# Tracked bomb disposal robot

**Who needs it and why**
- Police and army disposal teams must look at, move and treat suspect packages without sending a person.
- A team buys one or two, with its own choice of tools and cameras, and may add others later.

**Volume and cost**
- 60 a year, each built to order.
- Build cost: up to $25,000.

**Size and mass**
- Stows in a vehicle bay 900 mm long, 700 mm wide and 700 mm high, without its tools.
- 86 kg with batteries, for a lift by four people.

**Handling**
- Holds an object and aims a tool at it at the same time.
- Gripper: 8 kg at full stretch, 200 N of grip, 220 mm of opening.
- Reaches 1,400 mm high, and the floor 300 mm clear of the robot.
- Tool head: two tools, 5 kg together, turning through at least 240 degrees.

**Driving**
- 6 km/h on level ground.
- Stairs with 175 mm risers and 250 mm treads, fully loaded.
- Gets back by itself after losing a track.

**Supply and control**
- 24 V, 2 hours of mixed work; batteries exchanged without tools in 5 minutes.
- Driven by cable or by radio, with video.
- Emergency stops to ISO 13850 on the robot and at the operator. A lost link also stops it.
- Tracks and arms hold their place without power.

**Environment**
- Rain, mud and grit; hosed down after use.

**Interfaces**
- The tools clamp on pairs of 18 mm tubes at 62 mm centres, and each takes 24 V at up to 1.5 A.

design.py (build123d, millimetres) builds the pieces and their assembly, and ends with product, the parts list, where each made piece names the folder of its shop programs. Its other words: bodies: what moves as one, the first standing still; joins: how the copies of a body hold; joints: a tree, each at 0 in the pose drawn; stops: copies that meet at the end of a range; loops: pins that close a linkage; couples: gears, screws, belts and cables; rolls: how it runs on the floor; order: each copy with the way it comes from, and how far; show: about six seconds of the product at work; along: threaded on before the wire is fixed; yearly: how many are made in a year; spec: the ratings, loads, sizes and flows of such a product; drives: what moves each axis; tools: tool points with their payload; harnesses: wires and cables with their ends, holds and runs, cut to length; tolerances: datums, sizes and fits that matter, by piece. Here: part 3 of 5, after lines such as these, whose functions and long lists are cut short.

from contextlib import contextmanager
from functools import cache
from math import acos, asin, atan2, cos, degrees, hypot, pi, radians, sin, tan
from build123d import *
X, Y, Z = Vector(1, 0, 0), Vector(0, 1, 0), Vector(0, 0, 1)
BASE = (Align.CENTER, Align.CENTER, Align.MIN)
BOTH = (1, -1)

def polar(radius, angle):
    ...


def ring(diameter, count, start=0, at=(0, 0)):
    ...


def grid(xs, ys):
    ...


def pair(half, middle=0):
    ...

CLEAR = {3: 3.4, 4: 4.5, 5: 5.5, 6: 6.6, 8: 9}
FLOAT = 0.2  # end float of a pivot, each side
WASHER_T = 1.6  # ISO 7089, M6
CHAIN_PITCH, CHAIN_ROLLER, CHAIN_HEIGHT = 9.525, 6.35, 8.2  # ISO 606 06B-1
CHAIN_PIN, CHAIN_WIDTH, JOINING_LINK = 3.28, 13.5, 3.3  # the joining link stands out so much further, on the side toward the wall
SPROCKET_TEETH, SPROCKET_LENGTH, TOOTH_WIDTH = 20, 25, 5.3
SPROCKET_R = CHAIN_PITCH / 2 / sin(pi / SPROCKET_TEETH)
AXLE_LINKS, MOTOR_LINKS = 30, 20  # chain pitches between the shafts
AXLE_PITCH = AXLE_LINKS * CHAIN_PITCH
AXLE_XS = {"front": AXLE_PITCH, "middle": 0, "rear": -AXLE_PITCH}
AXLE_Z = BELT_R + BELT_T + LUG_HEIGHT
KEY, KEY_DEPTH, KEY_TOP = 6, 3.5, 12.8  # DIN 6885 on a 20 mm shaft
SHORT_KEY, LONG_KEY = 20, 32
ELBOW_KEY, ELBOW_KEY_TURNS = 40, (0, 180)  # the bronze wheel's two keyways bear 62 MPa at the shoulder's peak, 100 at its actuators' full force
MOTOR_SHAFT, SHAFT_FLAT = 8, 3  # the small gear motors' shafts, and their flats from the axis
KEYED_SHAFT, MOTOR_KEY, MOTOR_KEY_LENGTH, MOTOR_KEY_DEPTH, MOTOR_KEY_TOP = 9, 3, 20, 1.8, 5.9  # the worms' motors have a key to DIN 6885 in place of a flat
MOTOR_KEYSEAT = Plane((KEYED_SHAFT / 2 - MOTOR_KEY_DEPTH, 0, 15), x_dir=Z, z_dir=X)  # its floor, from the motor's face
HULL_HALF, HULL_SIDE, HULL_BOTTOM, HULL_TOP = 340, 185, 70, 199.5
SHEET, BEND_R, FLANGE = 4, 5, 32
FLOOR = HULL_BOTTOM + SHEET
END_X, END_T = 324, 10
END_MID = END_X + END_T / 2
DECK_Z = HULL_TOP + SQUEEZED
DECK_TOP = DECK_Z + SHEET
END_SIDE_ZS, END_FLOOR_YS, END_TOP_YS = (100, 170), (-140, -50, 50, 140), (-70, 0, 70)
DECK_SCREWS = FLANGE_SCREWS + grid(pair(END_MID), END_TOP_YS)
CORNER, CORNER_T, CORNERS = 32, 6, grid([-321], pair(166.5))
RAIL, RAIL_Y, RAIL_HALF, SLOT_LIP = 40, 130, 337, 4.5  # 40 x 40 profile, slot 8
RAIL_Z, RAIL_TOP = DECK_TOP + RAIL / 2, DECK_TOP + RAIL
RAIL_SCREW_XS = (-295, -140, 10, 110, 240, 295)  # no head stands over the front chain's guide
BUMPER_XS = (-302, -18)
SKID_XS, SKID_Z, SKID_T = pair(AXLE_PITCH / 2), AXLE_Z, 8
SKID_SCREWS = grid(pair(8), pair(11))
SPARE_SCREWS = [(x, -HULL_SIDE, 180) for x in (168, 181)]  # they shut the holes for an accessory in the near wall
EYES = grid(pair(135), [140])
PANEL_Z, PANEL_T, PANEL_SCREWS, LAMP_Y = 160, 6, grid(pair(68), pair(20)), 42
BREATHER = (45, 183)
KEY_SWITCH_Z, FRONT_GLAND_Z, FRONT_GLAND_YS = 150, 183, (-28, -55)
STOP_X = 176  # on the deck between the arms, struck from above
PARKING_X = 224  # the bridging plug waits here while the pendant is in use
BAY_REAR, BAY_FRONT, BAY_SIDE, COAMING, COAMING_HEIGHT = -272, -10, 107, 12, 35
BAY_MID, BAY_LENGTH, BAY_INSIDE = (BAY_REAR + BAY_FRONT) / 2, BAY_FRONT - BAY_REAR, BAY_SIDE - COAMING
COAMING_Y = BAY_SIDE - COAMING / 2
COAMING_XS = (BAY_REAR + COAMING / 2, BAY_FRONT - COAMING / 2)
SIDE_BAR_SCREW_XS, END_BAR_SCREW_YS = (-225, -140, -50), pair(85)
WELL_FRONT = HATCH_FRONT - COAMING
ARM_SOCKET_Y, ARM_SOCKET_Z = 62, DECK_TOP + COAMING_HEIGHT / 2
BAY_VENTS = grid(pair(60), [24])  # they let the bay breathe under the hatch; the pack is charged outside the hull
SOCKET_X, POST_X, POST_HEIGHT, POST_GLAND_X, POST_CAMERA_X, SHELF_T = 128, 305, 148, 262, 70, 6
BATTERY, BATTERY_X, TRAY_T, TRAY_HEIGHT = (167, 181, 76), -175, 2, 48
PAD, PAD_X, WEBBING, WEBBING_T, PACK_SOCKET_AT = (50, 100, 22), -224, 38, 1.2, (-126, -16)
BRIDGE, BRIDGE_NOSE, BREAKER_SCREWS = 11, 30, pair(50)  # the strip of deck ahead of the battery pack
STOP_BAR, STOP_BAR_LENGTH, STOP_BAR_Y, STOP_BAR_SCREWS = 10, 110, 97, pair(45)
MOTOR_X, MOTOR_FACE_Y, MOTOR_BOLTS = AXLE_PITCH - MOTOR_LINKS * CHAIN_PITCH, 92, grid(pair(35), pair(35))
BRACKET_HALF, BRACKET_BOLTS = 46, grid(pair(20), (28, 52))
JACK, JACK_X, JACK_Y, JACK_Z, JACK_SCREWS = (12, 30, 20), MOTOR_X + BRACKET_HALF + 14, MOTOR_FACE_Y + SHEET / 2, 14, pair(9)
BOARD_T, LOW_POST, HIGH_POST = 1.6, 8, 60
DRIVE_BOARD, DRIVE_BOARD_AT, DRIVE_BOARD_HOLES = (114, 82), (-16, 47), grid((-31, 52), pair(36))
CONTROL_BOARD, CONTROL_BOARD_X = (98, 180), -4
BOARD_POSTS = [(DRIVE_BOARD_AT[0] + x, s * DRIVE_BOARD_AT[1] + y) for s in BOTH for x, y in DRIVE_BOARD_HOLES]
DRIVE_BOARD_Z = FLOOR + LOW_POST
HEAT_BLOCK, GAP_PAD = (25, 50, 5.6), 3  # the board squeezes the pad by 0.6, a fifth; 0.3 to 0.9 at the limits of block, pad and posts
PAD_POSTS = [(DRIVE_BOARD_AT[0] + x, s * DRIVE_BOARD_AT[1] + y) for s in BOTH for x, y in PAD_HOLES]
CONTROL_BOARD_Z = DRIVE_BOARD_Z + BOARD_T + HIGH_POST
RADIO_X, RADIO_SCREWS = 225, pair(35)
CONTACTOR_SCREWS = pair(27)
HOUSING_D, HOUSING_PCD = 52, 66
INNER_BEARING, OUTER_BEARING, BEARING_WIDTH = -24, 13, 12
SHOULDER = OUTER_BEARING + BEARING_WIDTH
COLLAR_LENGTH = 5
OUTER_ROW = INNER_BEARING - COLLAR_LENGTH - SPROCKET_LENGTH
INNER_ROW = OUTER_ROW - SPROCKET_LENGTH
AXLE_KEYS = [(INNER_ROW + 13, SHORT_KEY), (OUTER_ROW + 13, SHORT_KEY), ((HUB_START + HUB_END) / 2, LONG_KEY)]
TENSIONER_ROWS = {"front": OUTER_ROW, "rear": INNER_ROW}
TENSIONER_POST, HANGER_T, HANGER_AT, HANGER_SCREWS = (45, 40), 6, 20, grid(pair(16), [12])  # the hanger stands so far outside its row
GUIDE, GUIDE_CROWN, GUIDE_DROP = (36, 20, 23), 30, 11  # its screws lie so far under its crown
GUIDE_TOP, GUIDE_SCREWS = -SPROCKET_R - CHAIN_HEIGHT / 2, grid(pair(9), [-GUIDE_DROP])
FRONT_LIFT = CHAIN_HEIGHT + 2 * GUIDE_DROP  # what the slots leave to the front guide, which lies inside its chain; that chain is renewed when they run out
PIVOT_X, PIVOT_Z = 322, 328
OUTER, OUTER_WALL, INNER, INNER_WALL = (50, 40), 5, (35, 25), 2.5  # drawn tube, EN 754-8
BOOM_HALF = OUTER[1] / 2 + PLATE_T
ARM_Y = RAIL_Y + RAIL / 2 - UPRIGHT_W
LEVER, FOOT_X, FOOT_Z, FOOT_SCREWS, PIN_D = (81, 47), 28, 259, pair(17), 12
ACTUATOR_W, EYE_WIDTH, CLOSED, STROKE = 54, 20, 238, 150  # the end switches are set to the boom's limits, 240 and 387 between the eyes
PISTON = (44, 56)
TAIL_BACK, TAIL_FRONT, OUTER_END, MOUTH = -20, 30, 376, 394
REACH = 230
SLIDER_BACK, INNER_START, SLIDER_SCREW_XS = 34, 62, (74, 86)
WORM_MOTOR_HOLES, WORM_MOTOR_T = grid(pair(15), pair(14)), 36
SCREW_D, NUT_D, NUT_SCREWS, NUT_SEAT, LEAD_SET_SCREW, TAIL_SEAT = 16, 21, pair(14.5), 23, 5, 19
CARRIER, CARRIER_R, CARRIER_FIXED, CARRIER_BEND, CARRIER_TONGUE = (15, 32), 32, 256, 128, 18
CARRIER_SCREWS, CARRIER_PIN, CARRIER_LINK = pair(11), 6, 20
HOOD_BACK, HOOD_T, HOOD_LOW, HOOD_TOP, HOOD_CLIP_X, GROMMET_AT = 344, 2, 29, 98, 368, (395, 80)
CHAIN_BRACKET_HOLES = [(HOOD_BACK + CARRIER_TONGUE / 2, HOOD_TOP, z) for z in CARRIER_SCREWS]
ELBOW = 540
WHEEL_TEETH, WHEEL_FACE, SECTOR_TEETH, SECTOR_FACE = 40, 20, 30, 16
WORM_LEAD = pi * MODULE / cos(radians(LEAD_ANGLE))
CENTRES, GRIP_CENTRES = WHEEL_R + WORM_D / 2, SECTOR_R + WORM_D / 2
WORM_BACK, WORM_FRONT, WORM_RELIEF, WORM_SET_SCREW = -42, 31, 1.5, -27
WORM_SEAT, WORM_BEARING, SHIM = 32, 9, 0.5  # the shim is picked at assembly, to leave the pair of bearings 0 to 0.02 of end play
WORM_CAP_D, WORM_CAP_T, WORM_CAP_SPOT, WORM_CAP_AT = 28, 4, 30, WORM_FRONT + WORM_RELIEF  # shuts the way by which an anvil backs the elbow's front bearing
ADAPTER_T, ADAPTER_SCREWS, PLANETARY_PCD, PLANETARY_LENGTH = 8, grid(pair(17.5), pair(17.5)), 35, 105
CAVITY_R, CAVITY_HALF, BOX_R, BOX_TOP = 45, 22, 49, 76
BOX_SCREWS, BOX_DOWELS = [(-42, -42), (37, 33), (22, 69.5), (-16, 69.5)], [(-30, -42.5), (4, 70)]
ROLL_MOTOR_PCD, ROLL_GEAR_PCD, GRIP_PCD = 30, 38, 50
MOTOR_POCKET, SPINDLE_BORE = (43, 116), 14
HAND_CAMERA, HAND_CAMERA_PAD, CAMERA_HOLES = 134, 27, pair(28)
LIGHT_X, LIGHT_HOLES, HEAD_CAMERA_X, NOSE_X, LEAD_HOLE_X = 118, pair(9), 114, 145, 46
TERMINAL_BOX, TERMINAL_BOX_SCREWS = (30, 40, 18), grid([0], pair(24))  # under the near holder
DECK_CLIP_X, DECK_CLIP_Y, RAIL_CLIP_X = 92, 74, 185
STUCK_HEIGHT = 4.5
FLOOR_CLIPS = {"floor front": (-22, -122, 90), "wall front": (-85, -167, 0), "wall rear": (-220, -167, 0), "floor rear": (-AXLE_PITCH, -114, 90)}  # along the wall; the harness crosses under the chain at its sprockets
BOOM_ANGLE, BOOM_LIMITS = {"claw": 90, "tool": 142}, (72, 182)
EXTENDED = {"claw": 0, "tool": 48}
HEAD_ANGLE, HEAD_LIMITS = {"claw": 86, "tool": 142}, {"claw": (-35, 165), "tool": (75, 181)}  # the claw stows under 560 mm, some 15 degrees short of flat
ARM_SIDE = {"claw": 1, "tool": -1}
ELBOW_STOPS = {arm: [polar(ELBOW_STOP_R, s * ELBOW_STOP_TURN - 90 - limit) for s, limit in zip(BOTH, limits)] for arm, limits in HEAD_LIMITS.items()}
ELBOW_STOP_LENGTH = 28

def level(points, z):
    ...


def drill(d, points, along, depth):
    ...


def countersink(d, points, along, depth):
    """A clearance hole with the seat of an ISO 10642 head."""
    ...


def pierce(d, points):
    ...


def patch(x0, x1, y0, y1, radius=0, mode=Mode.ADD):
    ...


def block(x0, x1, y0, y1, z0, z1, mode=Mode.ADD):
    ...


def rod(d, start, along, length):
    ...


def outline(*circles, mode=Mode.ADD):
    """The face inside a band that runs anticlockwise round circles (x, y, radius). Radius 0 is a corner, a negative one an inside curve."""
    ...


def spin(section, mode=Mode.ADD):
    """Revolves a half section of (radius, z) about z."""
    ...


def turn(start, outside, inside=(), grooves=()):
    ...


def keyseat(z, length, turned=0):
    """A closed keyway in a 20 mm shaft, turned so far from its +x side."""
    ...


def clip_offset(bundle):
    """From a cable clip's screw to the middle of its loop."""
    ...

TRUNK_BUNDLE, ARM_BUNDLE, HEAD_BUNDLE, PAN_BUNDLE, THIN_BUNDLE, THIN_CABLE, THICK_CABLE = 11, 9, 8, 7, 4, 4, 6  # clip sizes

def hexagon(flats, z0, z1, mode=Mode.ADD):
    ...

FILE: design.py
def make_chain(links):
    """A closed chain round two sprockets, at the origin and so many pitches along +x."""
    span = links * CHAIN_PITCH
    wrap = [polar(SPROCKET_R, 360 * k / SPROCKET_TEETH - 90) for k in range(1, SPROCKET_TEETH // 2)]
    pins = grid([k * CHAIN_PITCH for k in range(links + 1)], pair(SPROCKET_R)) + [(span + x, y) for x, y in wrap] + [(-x, y) for x, y in wrap]
    with BuildPart() as chain:
        for height, inner, outer in ((CHAIN_HEIGHT, 2.9, 5.4), (CHAIN_PIN, 5.4, CHAIN_WIDTH / 2)):  # the link plates and the pins' ends as bands
            with BuildSketch(Plane.XY.offset(inner), Plane.XY.offset(-outer)), Locations((span / 2, 0)):
                SlotCenterToCenter(span, 2 * SPROCKET_R + height)
                SlotCenterToCenter(span, 2 * SPROCKET_R - height, mode=Mode.SUBTRACT)
            extrude(amount=outer - inner)
        with Locations(*pins):
            Cylinder(CHAIN_ROLLER / 2, 5.8)
        with Locations(*grid((span / 2, span / 2 + CHAIN_PITCH), [SPROCKET_R])):
            Cylinder(CHAIN_PIN / 2, CHAIN_WIDTH / 2 + JOINING_LINK, align=BASE)
    return chain.part


def make_axle_chain():
    return make_chain(AXLE_LINKS)


def make_motor_chain():
    return make_chain(MOTOR_LINKS)


DRIVE_LEADS = (62, 0, -81)  # where the leads leave the terminal box


def make_drive_motor():
    """Gearbox, motor and brake in a row along +x; the shaft leaves the face z = 0."""
    with BuildPart() as motor:
        with BuildSketch():
            RectangleRounded(90, 90, 8)
        extrude(amount=-70)
        rod(40, (0, 0, 0), Z, SHEET)
        rod(74, (45, 0, -38), X, 135)
        rod(68, (180, 0, -38), X, 38)
        block(DRIVE_LEADS[0], DRIVE_LEADS[0] + 22, *pair(18), -70, -87)
        drill(6, level(MOTOR_BOLTS, 0), -Z, 12)
        drill(20.1, [(0, 0, SHEET)], -Z, 40)
    return motor.part

MOTOR_SPROCKET = HULL_SIDE + INNER_ROW - MOTOR_FACE_Y


def make_drive_shaft():
    end = MOTOR_SPROCKET + SPROCKET_LENGTH - 0.5
    with BuildPart() as shaft:
        turn(-35, [(20, SHEET + 0.5), (25, MOTOR_SPROCKET), (20, end)])
        keyseat(MOTOR_SPROCKET + 12, SHORT_KEY)
        drill(8, [(0, 0, end)], -Z, 18)
    return shaft.part


def make_actuator_body():
    """The rear eye at the origin, its pin along y; the rod points along +z and the motor lies at -x."""
    with BuildPart() as body:
        with BuildSketch(Plane.XY.offset(14)):
            outline((8, -9, 12), (8, 9, 12), (-46, 9, 12), (-46, -9, 12))
        extrude(amount=102)
        chamfer(body.edges().group_by(Axis.Z)[-1] + body.edges().group_by(Axis.Z)[0], 3)
        with BuildSketch(Plane.XY.offset(34)):  # the seam of the gear cover
            patch(-60, 22, *pair(23))
            patch(-57.4, 19.4, *pair(20.4), 11.4, Mode.SUBTRACT)
        extrude(amount=1, mode=Mode.SUBTRACT)
        cover_screws = grid((10, -48), pair(12.5))
        drill(7, level(cover_screws, 14), Z, 3)
        for x, y in cover_screws:
            rod(5.5, (x, y, 17), -Z, 2.6)
        drill(2.5, level(cover_screws, 14), Z, 2)
        for y in pair(24):  # the waist between screw and motor
            drill(10, [(-19, y, 40)], Z, 80)
        rod(39, (0, 0, 116), Z, 8)
        with BuildSketch(Plane.XZ):
            outline((0, 0, 11), (11, 14, 0), (-11, 14, 0))
            pierce(PIN_D + 0.1, [(0, 0)])
        extrude(amount=EYE_WIDTH / 2, both=True)
        drill(28, [(0, 0, PISTON[0])], Z, 82)
    return body.part


def make_actuator_tube():
    with BuildPart() as tube:
        spin([(14, 124), (17.5, 124), (17.5, 202), (16.8, 202.7), (17.5, 203.4), (17.5, 220), (16, 222), (11.05, 222), (11.05, PISTON[1] + STROKE), (14, PISTON[1] + STROKE)])  # with the seam of its end cap
    return tube.part


def make_actuator_rod():
    """Its origin is the front eye."""
    back, front = (z - CLOSED for z in PISTON)
    with BuildPart() as push:
        spin([(0, back), (13.95, back), (13.95, front), (11, front), (11, 10), (9, 12), (0, 12)])
        for s in BOTH:
            block(*pair(12), s * EYE_WIDTH / 2, s * 12, -12, 12, Mode.SUBTRACT)
        drill(PIN_D + 0.1, [(0, -12, 0)], Y, 24)
    return push.part


WORM_MOTOR_LEADS = (-20, -13, -WORM_MOTOR_T / 2)  # on the gearbox


def make_worm_motor():
    """The shaft leaves the face z = 0; the motor lies along +x."""
    with BuildPart() as motor:
        with BuildSketch():
            patch(-20, 38, -19.5, 19.5, 4)
            pierce(CLEAR[4], WORM_MOTOR_HOLES)
        extrude(amount=-WORM_MOTOR_T)
        rod(35, (38, 0, -WORM_MOTOR_T / 2), X, 52)
        rod(14, (90, 0, -WORM_MOTOR_T / 2), X, 3)
        spin([(11, 0), (13.97, 0), (13.97, 3), (11, 3)])
        drill(8.1, [(0, 0, 0)], -Z, 20)
    return motor.part


def make_flat_shaft(length):
    """A gear motor's 8 mm output shaft, with its flat toward +x."""
    with BuildPart() as shaft:
        turn(-15, [(MOTOR_SHAFT - 0.02, length)])
        block(SHAFT_FLAT, 5, -4, 4, 4, length, Mode.SUBTRACT)
    return shaft.part


def make_keyed_shaft(length):
    """The output shaft of a worm's motor, with its keyway toward +x."""
    with BuildPart() as shaft:
        turn(-15, [(KEYED_SHAFT - 0.02, length)])
        with BuildSketch(MOTOR_KEYSEAT):
            SlotOverall(MOTOR_KEY_LENGTH, MOTOR_KEY)
        extrude(amount=MOTOR_KEY, mode=Mode.SUBTRACT)
    return shaft.part


def make_planetary(d, gearbox, length, boss, pcd, shaft):
    r = shaft / 2 + 0.05
    with BuildPart() as motor:
        spin([(r, 2), (boss / 2, 2), (boss / 2, 0), (d / 2, 0), (d / 2, -gearbox), (d / 2 - 0.3, -gearbox), (d / 2 - 0.3, 1 - length), (d / 2 - 1.3, -length), (0, -length), (0, -16), (r, -16)])
        drill(3, level(ring(pcd, 4), 0), -Z, 8)
    return motor.part


def make_reach_motor():
    return make_worm_motor()


def make_reach_motor_shaft():
    return make_flat_shaft(30)


def make_pan_motor():
    return make_worm_motor()


def make_pan_motor_shaft():
    return make_flat_shaft(30)


ELBOW_LEADS = (0, -23.5, -56)


def make_elbow_motor():
    with BuildPart() as motor:
        add(make_planetary(42, 48, PLANETARY_LENGTH, 23.9, PLANETARY_PCD, KEYED_SHAFT))
        block(*pair(4), -20, ELBOW_LEADS[1] - 3, ELBOW_LEADS[2], ELBOW_LEADS[2] + 7)  # the lead's potted outlet
    return motor.part


def make_elbow_motor_shaft():
    return make_keyed_shaft(26)


def make_grip_motor():
    return make_planetary(42, 48, PLANETARY_LENGTH, 23.9, PLANETARY_PCD, KEYED_SHAFT)


def make_grip_motor_shaft():
    return make_keyed_shaft(26)


def make_roll_motor():
    with BuildPart() as motor:
        add(make_planetary(36, 36, 80, 20, ROLL_MOTOR_PCD, MOTOR_SHAFT))
        rod(28, (0, 0, -80), -Z, 17)  # the brake
    return motor.part


def make_roll_motor_shaft():
    return make_flat_shaft(21.5)


def make_lead_screw():
    """Tr16x3, with a core of 12.5, along z from the shoulder's axis, with a journal for two bearings and a socket for the motor's shaft."""
    with BuildPart() as screw:
        turn(TAIL_BACK + 0.5, [(12, TAIL_BACK + TAIL_SEAT), (SCREW_D, INNER_START + REACH + 10)], grooves=[(11.5, TAIL_BACK + 1.9, 1.1)])
        drill(8, [(0, 0, TAIL_BACK)], Z, 5)
        with BuildSketch(Plane.XY.offset(TAIL_BACK)):
            Circle(4)
            patch(3.02, 5, -4, 4, mode=Mode.SUBTRACT)
        extrude(amount=31, mode=Mode.SUBTRACT)
        drill(4, [(0, 0, LEAD_SET_SCREW)], X, SCREW_D)
    return screw.part


def make_lead_nut():
    flange = SLIDER_BACK - TAIL_FRONT
    with BuildPart() as nut:
        with BuildSketch():
            SlotOverall(39, 24)
        extrude(amount=flange)
        Cylinder(NUT_D / 2, 26, align=BASE)
        drill(SCREW_D + 0.1, [(0, 0, 0)], Z, 26)
        countersink(4, level(grid(NUT_SCREWS, [0]), 0), Z, flange)
    return nut.part


def make_energy_chain(extended):
    """In the boom's frame: the lower run lies on the outer tube, and the upper run slopes down to its pivot at the hood."""
    height, width = CARRIER
    low, middle, bend, end = OUTER[0] / 2, OUTER[0] / 2 + height / 2 + CARRIER_R, CARRIER_BEND + extended / 2, HOOD_BACK + extended
    pivot = Vector(end - CARRIER_PIN - bend, HOOD_TOP - height / 2 - middle)
    slope = degrees(asin(CARRIER_R / pivot.length) - atan2(pivot.Y, pivot.X))
    runs = [(Pos(bend, middle - CARRIER_R), CARRIER_FIXED - bend), (Pos(bend, middle) * Rot(0, 0, -slope) * Pos(0, CARRIER_R), pivot.dot(Vector(polar(1, -slope))) + CARRIER_PIN)]
    links = [start * Pos(x, 0) for start, length in runs for x in range(CARRIER_LINK // 2, int(length) - 14, CARRIER_LINK)]

    def band(thickness):
        with Locations((bend, middle)):
            Circle(CARRIER_R + thickness / 2)
            Circle(CARRIER_R - thickness / 2, mode=Mode.SUBTRACT)
            Polygon((0, 0), *(polar(2 * CARRIER_R, angle) for angle in (-90, 0, 90 - slope)), align=None, mode=Mode.SUBTRACT)
        for start, length in runs:
            with Locations(start):
                patch(0, length, *pair(thickness / 2))

    with BuildPart() as chain:
        with BuildSketch():
            band(height)
        extrude(amount=width / 2, both=True)
        with BuildSketch():
            band(height - 4)
            with Locations(*links):  # openings between the links' cross bars
                Rectangle(8, height + 2)
        extrude(amount=width / 2 - 3.5, both=True, mode=Mode.SUBTRACT)
        with BuildSketch(Plane.XY.offset(width / 2 - 0.6), Plane.XY.offset(-width / 2)):  # seams between the links
            with Locations(*links):
                Rectangle(1, height + 2)
            with Locations((bend, middle)), PolarLocations(CARRIER_R, 6, 105, 180):
                Rectangle(height + 2, 1)
        extrude(amount=0.6, mode=Mode.SUBTRACT)
        for s in BOTH:
            block(CARRIER_FIXED, CARRIER_FIXED + CARRIER_TONGUE, low, low + 3, s * 6, s * width / 2)
        drill(CLEAR[3], [(CARRIER_FIXED + CARRIER_TONGUE / 2, low, z) for z in CARRIER_SCREWS], Y, 3)
        drill(4.1, [(end - CARRIER_PIN, HOOD_TOP - height / 2, -width / 2)], Z, width)
    return chain.part


def make_chain_bracket():
    """The chain's moving end, under the hood; its pins snap into the last link."""
    height, width = CARRIER
    low, front = HOOD_TOP - height, HOOD_BACK + CARRIER_TONGUE
    with BuildPart() as bracket:
        block(HOOD_BACK + 1, HOOD_BACK + 7, low, low + 1.5, *pair(width / 2 + 1))
        for s in BOTH:
            block(HOOD_BACK - 2 * CARRIER_PIN, front, low, HOOD_TOP, s * (width / 2 + FLOAT), s * (width / 2 + 2.5))
            block(HOOD_BACK + 1, front, HOOD_TOP - 4, HOOD_TOP, s * 6, s * (width / 2 + 1))
            rod(4, (HOOD_BACK - CARRIER_PIN, HOOD_TOP - height / 2, s * (width / 2 + 1)), -s * Z, 1.8)
        drill(3, CHAIN_BRACKET_HOLES, -Y, 4)
    return bracket.part


def make_claw_energy_chain():
    return make_energy_chain(EXTENDED["claw"])


def make_tool_energy_chain():
    return make_energy_chain(EXTENDED["tool"])


TERMINALS = grid(pair(70), [23])  # plus, minus
TERMINAL_FACES = [(BATTERY[0] / 2 + 2, y, z) for y, z in TERMINALS]


def make_battery():
    """Lying on its side, with the terminals toward +x."""
    with BuildPart() as battery:
        Box(*BATTERY)
        fillet(battery.edges().filter_by(Axis.X), 4)
        for y, z in TERMINALS:
            rod(12, (BATTERY[0] / 2, y, z), X, 2)
        drill(5, TERMINAL_FACES, -X, 9)
    return battery.part


def make_battery_strap():  # round both blocks, with a carrying loop on top
    half, height = BATTERY[1] / 2, 2 * BATTERY[2]
    bow = [(-70, 0), (-45, 15), (45, 15), (70, 0)]
    with BuildPart() as strap:
        with BuildSketch(Plane.YZ):
            patch(*pair(half + WEBBING_T), -WEBBING_T, height + WEBBING_T, 4 + WEBBING_T)
            Polygon(*[(y, height + z) for y, z in bow], *[(y, height + z + WEBBING_T) for y, z in bow[::-1]], align=None)
            patch(*pair(half), 0, height, 4, Mode.SUBTRACT)
        extrude(amount=WEBBING / 2, both=True)
    return strap.part


PACK_SOCKET = (36.5, 48, 16)


def make_pack_socket():  # SB50; its mouth is at y = 0
    width, length, height = PACK_SOCKET
    with BuildPart() as socket:
        block(*pair(width / 2), 0, length, 0, height)
        fillet(socket.edges().filter_by(Axis.Y), 1.5)
    return socket.part


FUSE_PITCH, RING_T = 30, 1  # ISO 8820-5, SF 30


def make_fuse():
    """A bolt-down fuse, which is the link between the two batteries."""
    with BuildPart() as fuse:
        with BuildSketch():
            patch(-6, FUSE_PITCH + 6, *pair(6), 2)
            pierce(CLEAR[5], grid((0, FUSE_PITCH), [0]))
        extrude(amount=RING_T)
        block(*pair(8, FUSE_PITCH / 2), *pair(6), -1.5, 6)
    return fuse.part


LOGIC_FUSE_END = 32


def make_logic_fuse():  # its lug lies on the contactor's battery terminal
    with BuildPart() as fuse:
        with BuildSketch():
            outline((0, 0, 5), (14, 0, 3))
            pierce(CLEAR[5], [(0, 0)])
        extrude(amount=RING_T)
        rod(7, (10, 0, 3.5), X, LOGIC_FUSE_END - 10)
        block(11, 21, *pair(2.5), -3, 2)
    return fuse.part


BREAKERS = (22, 116, 28)


def make_breaker_block():  # it hangs from z = 0, with its back at x = 0
    with BuildPart() as breakers:
        block(0, BREAKERS[0], *pair(BREAKERS[1] / 2), -BREAKERS[2], 0)
        fillet(breakers.edges().filter_by(Axis.Z), 2)
        drill(4, level(grid([BRIDGE / 2], BREAKER_SCREWS), 0), -Z, 8)
    return breakers.part


CONTACTOR_DEPTH, CONTACTOR_POLES = 36, pair(12)


def make_contactor():
    with BuildPart() as contactor:
        with BuildSketch():
            RectangleRounded(66, 14, 3)
            pierce(CLEAR[4], grid(CONTACTOR_SCREWS, [0]))
        extrude(amount=2)
        with BuildSketch():
            RectangleRounded(42, 32, 4)
        extrude(amount=CONTACTOR_DEPTH - 3)
        for x in CONTACTOR_POLES:
            rod(12, (x, 0, CONTACTOR_DEPTH - 3), Z, 3)
        drill(5, level(grid(CONTACTOR_POLES, [0]), CONTACTOR_DEPTH), -Z, 9)
    return contactor.part


def make_thermal_pad():
    with BuildPart() as pad:
        Box(*HEAT_BLOCK[:2], GAP_PAD, align=BASE)
    return pad.part


RADIO_HEIGHT = 60


def make_radio():
    with BuildPart() as radio:
        with BuildSketch():
            RectangleRounded(84, 26, 3)
        extrude(amount=RADIO_HEIGHT)
        drill(4, level(grid(RADIO_SCREWS, [0]), 0), Z, 8)
    return radio.part


STOP_DEPTH, SWITCH_DEPTH = 20, 32


def make_stop_button():
    with BuildPart() as button:
        spin([(0, -STOP_DEPTH), (9, -STOP_DEPTH), (9, -12), (10, -12), (10, 0), (13, 0), (13, 5), (7, 5), (7, 13), (15, 13), (15, 21), (11, 26), (0, 27)])
    return button.part


def make_key_switch():  # the key comes out in both positions, and the tub's lip stands proud of the rest
    with BuildPart() as switch:
        spin([(0, -SWITCH_DEPTH), (9, -SWITCH_DEPTH), (9, -12), (10, -12), (10, 0), (13, 0), (12, 4), (0, 4)])
        block(*pair(1), *pair(4), -6, 4, Mode.SUBTRACT)
    return switch.part


BULLET_DEPTH = 26


def make_bullet(lens):
    with BuildPart() as bullet:
        spin([(0, -BULLET_DEPTH), (9, -BULLET_DEPTH), (9, -8), (10, -8), (10, 0), (13, 0), (13, 5), (12, 6), (lens / 2 + 1, 6), (lens / 2, 3), (0, 4)])
    return bullet.part


def make_panel_camera():
    return make_bullet(12)


def make_lamp():
    return make_bullet(19)


CAMERA_BACK, CAMERA_AXIS = -23, 17


def make_camera():
    """It stands on its foot and looks along +x."""
    with BuildPart() as camera:
        with BuildSketch():
            RectangleRounded(66, 26, 6)
            pierce(CLEAR[3], grid(CAMERA_HOLES, [0]))
        extrude(amount=3)
        with BuildSketch(Plane.YZ):
            patch(-14, 14, 1, 31, 5)
        extrude(amount=-CAMERA_BACK, both=True)
        drill(22, [(-CAMERA_BACK, 0, CAMERA_AXIS)], -X, 4)
        rod(11, (-CAMERA_BACK - 4, 0, CAMERA_AXIS), X, 3)
    return camera.part


def make_aiming_light():
    with BuildPart() as light:
        block(-16, 16, -7, 7, 0, 9)
        rod(16, (-16, 0, 9), X, 70)
        drill(8, [(54, 0, 9)], -X, 3)
        drill(3, level(grid(LIGHT_HOLES, [0]), 0), Z, 6)
    return light.part


def make_terminal_box():
    """A pair of push terminals for each tool's leads faces +x; the socket is in its back."""
    depth, width, height = TERMINAL_BOX
    with BuildPart() as box:
        with BuildSketch():
            RectangleRounded(12, width + 16, 3)
            pierce(CLEAR[3], TERMINAL_BOX_SCREWS)
        extrude(amount=2)
        with BuildSketch():
            RectangleRounded(depth, width, 2)
        extrude(amount=height)
        for y in pair(4.5) + pair(13.5):
            rod(7, (depth / 2, y, height / 2), X, 10)
            drill(1.5, [(depth / 2 + 4, y, 0)], Z, height)
    return box.part


ANTENNA_STUD = 20


def make_antenna(sections):
    with BuildPart() as antenna:
        turn(-ANTENNA_STUD, [(8, 0), (18, 14), *sections])
    return antenna.part


def make_video_antenna():
    return make_antenna([(12, 78)])


def make_antenna_collar():
    with BuildPart() as collar:
        turn(78, [(20, 100)])
    return collar.part


def make_antenna_radome():
    with BuildPart() as radome:
        turn(100, [(22, 263)])
    return radome.part


def make_data_antenna():
    return make_antenna([(12, 40), (8, 84)])


SOCKET_DEPTH = 12


def make_pendant_socket():  # M12 A-coded, in an M16 x 1.5 hole
    with BuildPart() as socket:
        spin([(0, -SOCKET_DEPTH), (8, -SOCKET_DEPTH), (8, 0), (7.5, 0), (7.5, 12), (6, 12), (6, 3), (0, 3)])
        hexagon(19, 0, 3)
    return socket.part


ARM_PLUG_END = 58


def make_arm_socket():  # sealed, shell size 16, in an M20 x 1.5 hole
    with BuildPart() as socket:
        turn(-SOCKET_DEPTH, [(20, 0), (23, 18)])
        hexagon(25, 0, 4)
    return socket.part


def make_arm_plug():  # its boot is potted round the cables
    with BuildPart() as plug:
        spin([(0, 18), (11.5, 18), (11.5, 8), (13.5, 8), (13.5, 24), (11.5, 24), (11.5, 42), (7, ARM_PLUG_END), (0, ARM_PLUG_END)])
    return plug.part


def make_parking_socket():  # M12, without contacts
    with BuildPart() as socket:
        spin([(0, -8), (8, -8), (8, 0), (7.5, 0), (7.5, 12), (6, 12), (6, 3), (0, 3)])
        hexagon(19, 0, 3)
    return socket.part


def make_bridging_plug():  # for radio control it takes the pendant's place, and closes the stop loop
    with BuildPart() as plug:
        turn(3, [(12, 12), (16, 24), (13, 28)])
    return plug.part


def make_breather():
    with BuildPart() as vent:
        turn(-10, [(12, 0), (15, 7)])
        hexagon(17, 0, 4)
        drill(6, [(0, 0, -10)], Z, 16)
        drill(1.5, [(-8, 0, 5)], X, 16)
    return vent.part


PLUG_HEIGHT, LEAD_D, COIL_D, COIL_PITCH = 52, 5.5, 15, 7.5
LEAD_WAY = [(0, 0, PLUG_HEIGHT), (-14, 0, 78), (-48, 0, 103), (-95, 0, 141), (-204, 0, 279), (-291, 0, 472), (-355, 0, 699), (-384, 0, 860), (-396, 0, 905), (-418, 0, 920)]  # from the socket


def make_pendant_plug():
    with BuildPart() as plug:
        spin([(0, 3), (6, 3), (6, 12), (8, 12), (8, 24), (7, 24), (7, 40), (4, PLUG_HEIGHT), (0, PLUG_HEIGHT)])
    return plug.part


def make_pendant_lead():
    with BuildPart() as lead:
        with BuildLine():
            way = Spline(*LEAD_WAY, tangents=(Z, -X), tangent_scalars=(1, 1))
        with BuildSketch(Plane.XY.offset(PLUG_HEIGHT)):
            Circle(LEAD_D / 2)
        sweep()
    with BuildPart() as coil:  # each turn of the coil as a ring
        Torus(COIL_D / 2, LEAD_D / 2)
        Cylinder(COIL_D / 2, 2)
        Cylinder(LEAD_D / 2 + 0.02, 2, mode=Mode.SUBTRACT)
    shares = [(130 + k * COIL_PITCH) / way.length for k in range(int((way.length - 180) / COIL_PITCH))]
    return Part([lead.part.solid(), *(Plane(way @ t, x_dir=Y, z_dir=way % t).location * coil.part.solid() for t in shares)])


def make_pendant():
    """The lead enters at the origin."""
    with BuildPart() as pendant:
        block(-105, 0, -75, 75, -18, 14)
        fillet(pendant.edges(), 6)
        for y in pair(42):
            rod(26, (-50, y, 14), Z, 3)
            rod(9, (-50, y, 17), Z, 16)
        for x, y in grid((-28, -52, -76), pair(11)):
            rod(11, (x, y, 14), Z, 3)
        rod(12, (-50, 75, -2), Y, 5)  # emergency stop
        rod(24, (-50, 80, -2), Y, 8)
    return pendant.part


SLIP_RING_BACK, SLIP_RING_FRONT = -8, 34


def make_slip_ring():
    with BuildPart() as stator:
        spin([(0, SLIP_RING_BACK), (6.2, SLIP_RING_BACK), (6.2, -2), (14.5, -2), (14.5, 0), (6.2, 0), (6.2, 24), (4.05, 24), (4.05, 8), (0, 8)])
        drill(CLEAR[3], level(ring(22, 3, 90), 0), -Z, 2)
    return stator.part


def make_slip_ring_rotor():
    with BuildPart() as rotor:
        turn(8.5, [(8, 24.5), (SPINDLE_BORE - 0.1, SLIP_RING_FRONT)])
    return rotor.part


def make_insert():
    with BuildPart() as insert:
        spin([(1.5, -4), (2, -4), (2, 0), (1.5, 0)])
    return insert.part


# ---------------------------------------------------------------- where each copy goes, in the order of assembly

WORLD = Location()
PLACES, SCREWS, BODIES = {}, {}, {"hull": []}
ORDER, JOINS, JOINTS, LOOPS, COUPLES, DRIVES, STOPS = [], [], [], [], [], [], []
BENCH, CARRIER_BODY = [ORDER], ["hull"]
CAP, BUTTON, SUNK, GRUB, HEX = "ISO4762", "ISO7380", "ISO10642", "ISO4026", "ISO4017"
SCREW_NAMES = {CAP: "Cap screw", BUTTON: "Button screw", SUNK: "Countersunk screw", GRUB: "Set screw", HEX: "Wheel bolt"}
SIDES = {"left": 1, "right": -1}
HOLDS = {}


def on(origin=(0, 0, 0), z=Z, x=None):
    return Plane(origin=origin, z_dir=z, x_dir=x).location


def spot(frame, *point):
    return [round(v, 3) for v in (frame * Pos(*point)).position]


def aim(frame, way):
    return [round(v, 6) for v in (frame * Pos(way)).position - frame.position]


def lay(name, place, body=None):
    """Adds a copy, and gives its name."""
    PLACES.setdefault(name, []).append(place)
    copy = f"{name}-{len(PLACES[name])}"
    BODIES.setdefault(body or CARRIER_BODY[-1], []).append(copy)
    return copy


def step(copies, frame=WORLD, way=None, travel=40, then=(), **words):
    if then:
        words["path"] = [aim(frame, way * travel), *map(list, then)]
    elif way:
        words.update({"from": aim(frame, way), "travel": travel})
    BENCH[-1].append({"put": list(copies), **words})


def fit(name, place, way=None, travel=40, body=None, **words):
    """One copy in a step of its own; it comes from a way in its own frame."""
    step([copy := lay(name, place, body)], place, way, travel, **words)
    return copy


def fit_all(name, places, way, travel=40, **words):
    step(copies := [lay(name, place) for place in places], places[0], way, travel, **words)
    return copies


def screws(standard, d, length, frame, points, along, **words):  # those without a lock nut are set with thread locker
    SCREWS[name := f"{SCREW_NAMES[standard]} M{d}x{length}"] = standard, d, length
    return fit_all(name, [frame * on(p, -along) for p in points], Z, length + 2, **words)


def join(first, second, how):
    JOINS.append([first, second, how])
    return first


@contextmanager
def moving(body):
    CARRIER_BODY.append(body)
    yield
    CARRIER_BODY.pop()


@contextmanager
def aside(name, frame=WORLD, way=None, travel=60, **words):
    """What is fitted inside is built on the bench, and then put in as one."""
    BENCH.append(steps := [])
    yield
    BENCH.pop()
    BENCH[-1].append({"group": name, "steps": steps})
    step([f"@{name}"], frame, way, travel, **words)


def unit(fixed, place, output, output_place, body, way=None, travel=40):
    """The fixed and the moving part of a bought unit."""
    step(copies := [lay(fixed, place), lay(output, output_place, body)], place, way, travel)
    return copies


def bearing(number, place, inner_body, outer_body, way, travel=70):
    step(rings := [lay(f"Bearing {number} inner ring", place, inner_body), lay(f"Bearing {number} outer ring", place, outer_body)], place, way, travel)
    return rings


def seat(bearings, shaft, housing):  # seats are k5 and K7, drawn at their nominal size
    for inner, outer in bearings:
        join(inner, shaft, "press")
        join(outer, housing, "press")


def hinge(name, parent, body, frame, axis=Z, limits=None, kind="hinge", **words):
    if limits:
        words["range"] = [round(v, 2) for v in limits]
    JOINTS.append({"name": name, "type": kind, "on": parent, "moves": body, "at": spot(frame, 0, 0, 0), "axis": aim(frame, axis), **words})


def couple(follows, drive, between, **words):
    COUPLES.append({"follows": follows, "drive": drive, "between": between, **words})


def drive(joint, by, rated, peak, speed, **words):
    DRIVES.append({"joint": joint, "by": by, "rated": rated, "peak": peak, "speed": speed, **words})


def dowels(name, host, frame, points, way=Z, kind="press"):  # pins in reamed holes; the pressed ones are m6, drawn at their nominal size
    return [join(pin, host, kind) for pin in fit_all(name, [frame * Pos(p) for p in points], way, 50)]


def circlip(name, host, *how):
    """It springs into its groove."""
    join(fit(name, *how), host, "snap")


def drive_key(name, shaft, place, **words):  # driven into a P9 keyway, drawn at its nominal size
    join(fit(name, place, Z, 8, **words), shaft, "press")


def stop(joint, at, *between):
    STOPS.append({"joint": joint, "at": at, "between": list(between)})


def end_screw(place):
    fit("End washer", place, Z, 10)
    screws(BUTTON, 8, 16, place, [(0, 0, 3)], -Z)


def cable_clip(name, bundle, place, length, sheet=0):
    """On a sheet too thin to tap, the screw comes from behind into a nut."""
    clip = fit(f"Cable clip {bundle}", place, Z, 12)
    screws(BUTTON, 4, length, place, [(0, 0, -sheet if sheet else 2)], Z if sheet else -Z)
    if sheet:
        fit("Lock nut M4", place * Pos(0, 0, 2), Z, 12)
    HOLDS[name] = {"by": clip, "at": spot(place, 0, -clip_offset(bundle), bundle / 2 + 1.5), "along": aim(place, X)}


def stuck_clip(name, piece, base, place, travel=140, **words):
    HOLDS[name] = {"by": join(fit(piece, place, Z, travel, **words), base, "glue"), "at": spot(place, 0, 0, STUCK_HEIGHT), "along": aim(place, X)}


def gland(name, piece, place):
    HOLDS[name] = {"by": fit(piece, place, Z, 12), "at": spot(place, 0, 0, 8), "along": aim(place, Z)}


def camera(place, length=8):
    fit("Camera", place, Z)
    screws(BUTTON, 3, length, place, level(grid(CAMERA_HOLES, [0]), 3), -Z)


def build_tub():  # end plates, panel, housings, coaming and the screws through the hull are bedded in sealant
    fit("Tub", WORLD)
    for name, s in (("Front plate", 1), ("Rear plate", -1)):
        fit(name, on((s * END_X, 0, 0), s * X, s * Y), Z)
        screws(BUTTON, 5, 12, WORLD, level(grid([s * END_MID], END_FLOOR_YS), HULL_BOTTOM), Z)
        for k in BOTH:
            screws(BUTTON, 5, 12, WORLD, [(s * END_MID, k * HULL_SIDE, z) for z in END_SIDE_ZS], -k * Y)
    screws(BUTTON, 4, 10, WORLD, SPARE_SCREWS, Y)
    fit_all("Lock nut M4", [on(Vector(p) + SHEET * Y, Y) for p in SPARE_SCREWS], Z)
    for name, (x, y, heading) in FLOOR_CLIPS.items():
        stuck_clip(name, "Large clip", "Tub-1", Pos(x, y, FLOOR) * Rot(0, 0, heading), 20, then=[40 * Y, 120 * Z])
    rear, front = on((-END_X - END_T, 0, 0), -X, -Y), on((END_X + END_T, 0, 0), X, Y)
    panel = rear * Pos(0, PANEL_Z)
    fit("Camera panel", panel, Z)
    screws(BUTTON, 4, 16, panel, level(PANEL_SCREWS, PANEL_T), -Z)
    fit("Panel camera", panel * Pos(0, 0, PANEL_T), Z)
    fit_all("Lamp", [panel * Pos(x, 0, PANEL_T) for x in pair(LAMP_Y)], Z)
    fit_all("Towing eye", [rear * Pos(p) * Rot(0, 0, 90) for p in level(EYES, 0)], Z)
    fit("Key switch", front * Pos(0, KEY_SWITCH_Z), Z)
    fit("Breather", front * Pos(BREATHER), Z)
    for name, y in zip(("data gland", "video gland"), FRONT_GLAND_YS):
        gland(name, "Antenna gland", front * Pos(y, FRONT_GLAND_Z))


def station(side, axle):
    return on((AXLE_XS[axle], SIDES[side] * HULL_SIDE, AXLE_Z), SIDES[side] * Y, X)


def key_place(frame, z):
    return frame * on((10 - KEY_DEPTH, 0, z), X, Z)


def build_axle(side, axle):
    """Gives the sprockets of the outer and the inner row."""
    at, body = station(side, axle), f"{side} {axle} wheel"
    from_above = [aim(at, -32 * Z), 110 * Z]
    housing = fit("Bearing housing", at, Z)
    screws(CAP, 6, 12, at, level(ring(HOUSING_PCD, 4, 45), -SHEET), Z, then=from_above)
    first = bearing(6004, at * Pos(0, 0, INNER_BEARING), body, "hull", Z)
    fit("Outer spacer", at * Pos(0, 0, INNER_BEARING + BEARING_WIDTH), Z, 60)
    fit("Inner spacer", at * Pos(0, 0, INNER_BEARING + BEARING_WIDTH), Z, 60, body)
    second = bearing(6004, at * Pos(0, 0, OUTER_BEARING), body, "hull", Z)
    circlip("Bore circlip", housing, at * Pos(0, 0, SHOULDER), Z)
    join(fit("Shaft seal", at * on((0, 0, 35.5), -Z), -Z), housing, "press")
    with moving(body):
        seat([first, second], shaft := fit("Axle", at, Z, 130), housing)
        fit("Axle collar", at * Pos(0, 0, INNER_BEARING - COLLAR_LENGTH), -Z, 60)
        rows = []
        for row, (z, length) in ((OUTER_ROW, AXLE_KEYS[1]), (INNER_ROW, AXLE_KEYS[0])):
            idle = axle == "rear" and row == OUTER_ROW
            if not idle:
                drive_key("Short key", shaft, key_place(at, z), then=from_above)
            rows.append(fit("Inner spacer" if idle else "Sprocket", at * Pos(0, 0, row), -Z, 55))
        end_screw(at * on((0, 0, INNER_ROW), -Z))
    hinge(body, "hull", body, Pos(at.position), Y)
    return rows


def build_tensioner(end, wall, row):
    """The motor's sprocket stands inside the front chain, so there the post and hanger are turned over, and the guide lifts the chain away from it."""
    over, lift = (Rot(0, 0, 180), FRONT_LIFT) if end == "front" else (Rot(0, 0, 0), 0)
    at = wall * over * Pos(0, 0, row + HANGER_AT)
    fit("Tensioner hanger", hanger := at * Pos(0, lift))
    crown = hanger * Pos(0, GUIDE_TOP - GUIDE_DROP) * over * Pos(0, GUIDE_DROP)
    fit("Chain guide", crown * on(z=-Z, x=-X), Z)
    screws(SUNK, 5, 20, crown, level(GUIDE_SCREWS, HANGER_T), -Z)
    fit(f"{end.title()} tensioner post", wall * over * on((0, 0, -SHEET), -Z, -X), -Z)
    fit_all("Washer", [at * on(p, -Z) for p in level(HANGER_SCREWS, 0)], Z)
    screws(BUTTON, 6, 20, at, level(HANGER_SCREWS, -WASHER_T), Z)


def build_drive(side):
    s = SIDES[side]
    rows = {axle: build_axle(side, axle) for axle in AXLE_XS}
    at, body = on((MOTOR_X, s * MOTOR_FACE_Y, AXLE_Z), s * Y, X), f"{side} motor"
    foot = on((MOTOR_X, s * MOTOR_FACE_Y, FLOOR), Z, s * X)
    with aside(f"{side} gear motor", WORLD, -X, 13, then=[140 * Z]):
        motor = unit("Drive motor", at, "Drive shaft", at, body)
        fit("Motor bracket", foot, Y, 50)
        screws(BUTTON, 6, 12, at, level(MOTOR_BOLTS, SHEET), -Z)
        with moving(body):
            drive_key("Short key", motor[1], key_place(at, MOTOR_SPROCKET + 12))
            pinion = fit("Sprocket", at * Pos(0, 0, MOTOR_SPROCKET), Z)
            end_screw(at * Pos(0, 0, MOTOR_SPROCKET + SPROCKET_LENGTH))
    screws(BUTTON, 6, 20, foot, level(BRACKET_BOLTS, -SHEET), Z)
    fit_all("Washer", [foot * Pos(p) for p in level(BRACKET_BOLTS, SHEET)], Z, 13, then=[64 * X, 130 * Z])
    fit_all("Lock nut M6", [foot * Pos(p) for p in level(BRACKET_BOLTS, SHEET + WASHER_T)], Z, 13, then=[64 * X, 130 * Z])
    for x, (end, row) in zip(SKID_XS, TENSIONER_ROWS.items()):
        wall = on((x, s * HULL_SIDE, SKID_Z), s * Y, -s * X)
        with aside(f"{side} {end} tensioner", WORLD, X, 30, then=[-s * 30 * Y, 140 * Z]):
            build_tensioner(end, wall, row)
        fit("Skid", wall, Z)
        screws(BUTTON, 5, 25, wall, level(SKID_SCREWS, SKID_T), -Z)
    with aside(f"{side} jack", WORLD, s * Y, 16, then=[20 * X, 140 * Z]):
        fit("Jack block", jack := Pos(JACK_X, s * JACK_Y, FLOOR))
        screws(GRUB, 6, 30, jack, [(MOTOR_X + BRACKET_HALF - JACK_X + 30, 0, JACK_Z)], -X)
        fit("Lock nut M6", jack * on((JACK[0] / 2, 0, JACK_Z), X), Z, 15)
    screws(BUTTON, 5, 12, jack, level(grid([0], JACK_SCREWS), -SHEET), Z)
    stuck_clip(f"{side} gearbox", "Small clip" if s > 0 else "Large clip", motor[0], Pos(MOTOR_X, s * 32, AXLE_Z + 45))
    hinge(body, "hull", body, Pos(at.position), Y)
    drive(f"{side} front wheel", motor, 24, 45, 940, brake=True)
    for chain, x, row, follows, leader, between in (
        ("Axle chain", 0, OUTER_ROW, "middle wheel", "front wheel", [rows["middle"][0], rows["front"][0]]),
        ("Axle chain", -AXLE_PITCH, INNER_ROW, "rear wheel", "middle wheel", [rows["rear"][1], rows["middle"][1]]),
        ("Motor chain", MOTOR_X, INNER_ROW, "motor", "front wheel", [pinion, rows["front"][1]]),
    ):
        belt = fit(chain, on((x, s * (HULL_SIDE + row + TOOTH_WIDTH / 2), AXLE_Z), s * Y, X), in_place="wound")
        couple(f"{side} {follows}", f"{side} {leader}", between, belt=belt)


BATTERY_PLACES = [Pos(BATTERY_X, 0, FLOOR + TRAY_T + BATTERY[2] * k) * Rot(turned, 0, 0) for k, turned in ((0.5, 0), (1.5, 180))]
FUSE_PLACE = BATTERY_PLACES[0] * on(TERMINAL_FACES[1], X, Z)
CONTACTOR_PLACE = on((BAY_FRONT - COAMING, 0, ARM_SOCKET_Z), -X, Y)

def build_electrics():
    tray = Pos(BATTERY_X, 0, FLOOR)
    fit("Battery tray", tray, Z, 140)
    for s in BOTH:
        fit("Battery stop", tray * Pos(0, s * STOP_BAR_Y, TRAY_T), -s * Y, 15, then=[140 * Z])
    screws(BUTTON, 4, 12, tray, level(grid(STOP_BAR_SCREWS, pair(STOP_BAR_Y)), -SHEET), Z)
    fit_all("Low post", [Pos(p) for p in level(BOARD_POSTS + PAD_POSTS, FLOOR)], Z, 140)
    screws(BUTTON, 3, 8, WORLD, level(BOARD_POSTS + PAD_POSTS, HULL_BOTTOM), Z)
    for s in BOTH:
        x, y = DRIVE_BOARD_AT[0], s * DRIVE_BOARD_AT[1]
        sink = join(fit("Heat block", Pos(x, y, FLOOR), Z, 140), "Tub-1", "glue")
        join(fit("Thermal pad", Pos(x, y, FLOOR + HEAT_BLOCK[2]), Z, 140), sink, "glue")
        fit("Drive board", Pos(x, y, DRIVE_BOARD_Z), Z, 140)
    fit_all("Lock nut M3", [Pos(p) for p in level(PAD_POSTS, DRIVE_BOARD_Z + BOARD_T)], Z, 140)
    fit_all("High post", [Pos(p) for p in level(BOARD_POSTS, DRIVE_BOARD_Z + BOARD_T)], Z, 140)
    fit("Radio", Pos(RADIO_X, 0, FLOOR), Z, 140)
    screws(BUTTON, 4, 10, Pos(RADIO_X, 0, HULL_BOTTOM), level(grid(RADIO_SCREWS, [0]), 0), Z)
    fit("Control board", Pos(CONTROL_BOARD_X, 0, CONTROL_BOARD_Z), Z, 80)
    screws(BUTTON, 3, 8, WORLD, level(BOARD_POSTS, CONTROL_BOARD_Z + BOARD_T), -Z)


def build_deck():
    join(fit("Deck gasket", Pos(0, 0, HULL_TOP), Z, 60), "Tub-1", "glue")
    with aside("deck", WORLD, Z, 80):
        fit("Deck", Pos(0, 0, DECK_Z))
        fit_all("Coaming side", [Pos(BAY_MID, y, DECK_TOP) for y in pair(COAMING_Y)], Z)
        fit("Coaming rear", Pos(COAMING_XS[0], 0, DECK_TOP), Z)
        fit_all("Breather", [on((BAY_REAR, y, DECK_TOP + z), -X, Y) for y, z in BAY_VENTS], Z, 12)
        fit("Coaming front", Pos(COAMING_XS[1], 0, DECK_TOP), Z)
        screws(BUTTON, 5, 12, WORLD, level(grid(SIDE_BAR_SCREW_XS, pair(COAMING_Y)) + grid(COAMING_XS, END_BAR_SCREW_YS), DECK_Z), Z)
        fit("Contactor", CONTACTOR_PLACE, Z)
        screws(BUTTON, 4, 8, CONTACTOR_PLACE, level(grid(CONTACTOR_SCREWS, [0]), 2), -Z)
        join(fit("Logic fuse", CONTACTOR_PLACE * Pos(CONTACTOR_POLES[1], 0, CONTACTOR_DEPTH) * Rot(0, 0, 24), Z, 15), "Contactor-1", "glue")
        screws(BUTTON, 5, 8, CONTACTOR_PLACE, [(x, 0, CONTACTOR_DEPTH + rings * RING_T) for x, rings in zip(CONTACTOR_POLES, (1, 2))], -Z)
        fit("Breaker block", Pos(WELL_FRONT, 0, DECK_Z), -Z)
        screws(BUTTON, 4, 10, WORLD, level(grid([WELL_FRONT + BRIDGE / 2], BREAKER_SCREWS), DECK_TOP), -Z)
        for arm, s in ARM_SIDE.items():
            fit("Rail", Pos(0, s * RAIL_Y, RAIL_Z), Z, 50)
            fit_all("Slot nut M6", [on((x, s * RAIL_Y, DECK_TOP + SLOT_LIP), -Z, X) for x in RAIL_SCREW_XS], X, 2 * RAIL_HALF)
            screws(BUTTON, 6, 14, WORLD, level(grid(RAIL_SCREW_XS, [s * RAIL_Y]), DECK_Z), Z)
            for d, xs in ((6, BUMPER_XS), (8, [FOOT_X + x for x in FOOT_SCREWS]), (4, [RAIL_CLIP_X])):
                fit_all(f"Slot nut M{d}", [Pos(x, s * RAIL_Y, RAIL_TOP - SLOT_LIP) for x in xs], X, 2 * RAIL_HALF)
            for k in BOTH:
                fit("Rail cap", end := on((k * RAIL_HALF, s * RAIL_Y, RAIL_Z), k * X, Y), Z)
                screws(BUTTON, 8, 16, end, [(0, 0, 3)], -Z)
            fit_all("Bumper", [Pos(x, s * RAIL_Y, RAIL_TOP) for x in BUMPER_XS], Z)
            screws(BUTTON, 6, 14, WORLD, level(grid(BUMPER_XS, [s * RAIL_Y]), RAIL_TOP + 3), -Z)
            fit("Arm socket", on((BAY_FRONT, s * ARM_SOCKET_Y, ARM_SOCKET_Z), X, Y), Z, 14)
            cable_clip(f"{arm} deck", TRUNK_BUNDLE, on((DECK_CLIP_X, s * DECK_CLIP_Y, DECK_TOP), Z, s * X), 6)
            cable_clip(f"{arm} rail", ARM_BUNDLE, on((RAIL_CLIP_X, s * RAIL_Y, RAIL_TOP), Z, s * X), 12)
        for name, size, x, y in (("left", "Small", 50, 13), ("right", "Large", 50, -12), ("front", "Small", 174, 20)):
            stuck_clip(f"under deck {name}", f"{size} clip", "Deck-1", on((x, y, DECK_Z), -Z, X))
        fit("Pendant socket", Pos(SOCKET_X, 0, DECK_TOP), Z)
        fit("Stop button", Pos(STOP_X, 0, DECK_TOP), Z)
        fit("Parking socket", Pos(PARKING_X, 0, DECK_TOP), Z)
        fit("Bridging plug", Pos(PARKING_X, 0, DECK_TOP), Z)
        gland("post gland", "Small gland", Pos(POST_GLAND_X, 0, DECK_TOP))
        fit("Camera post", Pos(POST_X, 0, DECK_TOP), Z)
        screws(BUTTON, 8, 16, WORLD, [(POST_X, 0, DECK_Z)], Z)
    screws(BUTTON, 4, 12, WORLD, level(DECK_SCREWS, DECK_TOP), -Z)
    fit_all("Corner guard", [Pos(p) for p in level(CORNERS, DECK_TOP)], Z, 50)
    screws(BUTTON, 4, 16, WORLD, level(CORNERS, DECK_TOP + CORNER_T), -Z)
    fit("Camera shelf", shelf := Pos(POST_X, 0, DECK_TOP + POST_HEIGHT), Z)
    screws(BUTTON, 8, 16, shelf, [(0, 0, SHELF_T)], -Z)
    camera(shelf * Pos(POST_CAMERA_X, 0, SHELF_T))


def boom_frame(arm):
    along = polar(1, BOOM_ANGLE[arm])
    return on((PIVOT_X, ARM_SIDE[arm] * ARM_Y, PIVOT_Z), Y, (along[0], 0, along[1]))


def forearm_frame(arm):
    return boom_frame(arm) * Pos(EXTENDED[arm], 0)


def head_frame(arm):
    c, s = polar(1, HEAD_ANGLE[arm])
    return forearm_frame(arm) * on((ELBOW, 0, 0), (s, -c, 0), (c, s, 0))


def worm_motor(motor_name, plate_name, at, turned, body, start):
    """The gear motor of a worm on its plate, with its key, and the shim for the worm's bearings."""
    face = at * Pos(0, 0, WORM_BACK - ADAPTER_T)
    motor = unit(motor_name, face * Rot(0, 0, start), f"{motor_name} shaft", spun := face * Rot(0, 0, turned), body)
    drive_key("Motor key", motor[1], spun * MOTOR_KEYSEAT.location, body=body)
    fit(plate_name, face, Z)
    screws(SUNK, 3, 14, face, level(ring(PLANETARY_PCD, 4, start), ADAPTER_T), -Z)
    fit("Shim", at * Pos(0, 0, WORM_BACK), Z, 30)
    hinge(body, CARRIER_BODY[-1], body, at)
    return motor


def worm_bearing(at, body, end, way, travel=12):
    return bearing(7002, at * Pos(0, 0, {"back": WORM_BACK + SHIM, "front": WORM_FRONT - WORM_BEARING}[end]), body, CARRIER_BODY[-1], way, travel)


def worm_set_screws(spun, body):
    with moving(body):
        screws(GRUB, 5, 6, spun, [(MOTOR_KEYSEAT.origin.X + MOTOR_KEY + 6, 0, WORM_SET_SCREW)], -X)
        screws(GRUB, 5, 6, spun, [(0, KEYED_SHAFT / 2 + 6, WORM_SET_SCREW)], -Y)


def build_elbow(arm):
    at, head = forearm_frame(arm) * Pos(ELBOW, 0), f"{arm} head"
    housing = fit("Elbow housing", at)
    join(fit("Elbow bush", at * Pos(0, 0, -CAVITY_HALF), Z, 60), housing, "press")
    worm_at, body, turned = at * on((0, CENTRES, 0), X, Z), f"{arm} worm", 90 + WHEEL_TEETH * (HEAD_ANGLE[arm] - 90)
    front = worm_bearing(worm_at, body, "front", -Z, 85)
    spun = at * Rot(0, 0, HEAD_ANGLE[arm])
    with moving(head), aside(f"{arm} wheel on shaft", at, Z, 70):
        shaft = fit("Elbow shaft", spun)
        for angle in ELBOW_KEY_TURNS:
            drive_key("Elbow key", shaft, key_place(spun * Rot(0, 0, angle), 0))
        wheel = fit("Worm wheel", spun * on(z=ARM_SIDE[arm] * Z, x=X), Z, 60)
        pins = dowels("Elbow stop pin", wheel, spun, level(ELBOW_STOPS[arm], WHEEL_FACE / 2 - ELBOW_STOP_LENGTH), -Z, "glue")
    for pin, limit in zip(pins, HEAD_LIMITS[arm]):
        stop(f"{arm} elbow", limit - HEAD_ANGLE[arm], pin, housing)
    with aside(f"{body} with bearing", at, -X, 90, lead=round(WORM_LEAD, 4), at=spot(worm_at, 0, 0, 0)):  # the worm is screwed into the wheel's throat
        worm = fit("Worm", worm_at * Rot(0, 0, turned), body=body)
        back = worm_bearing(worm_at, body, "back", -Z)
        worm_set_screws(worm_at * Rot(0, 0, turned), body)
    seat([back, front], worm, housing)  # an anvil through the cap's seat backs the front inner ring
    join(fit("Worm cap", worm_at * Pos(0, 0, WORM_CAP_AT), Z, 15), housing, "press")
    with aside(f"{arm} elbow drive", at, -X, 125):  # the set screws are then tightened through the hole under the lid
        motor = worm_motor("Elbow motor", "Elbow motor plate", worm_at, turned, body, 0)
    screws(CAP, 4, 16, worm_at, level(ADAPTER_SCREWS, WORM_BACK - ADAPTER_T), Z)
    with aside(f"{arm} lid with bush", at, Z, 30):
        lid = fit("Elbow lid", at * Pos(0, 0, CAVITY_HALF))
        join(fit("Elbow bush", at * on((0, 0, CAVITY_HALF), -Z), Z), lid, "press")
    dowels("Dowel", housing, at, level(BOX_DOWELS, BOOM_HALF - 12.5))
    screws(SUNK, 4, 12, at, level(BOX_SCREWS, BOOM_HALF), -Z)
    hinge(f"{arm} elbow", f"{arm} forearm", head, at, limits=[a - HEAD_ANGLE[arm] for a in HEAD_LIMITS[arm]])
    couple(f"{arm} worm", f"{arm} elbow", [worm, wheel], ratio=WHEEL_TEETH)
    drive(f"{arm} elbow", motor, 80, 90, 9)  # 5 N m x 40 x 0.4; 8 kg ask 43 N m, 1070 N on the teeth; the worm locks itself
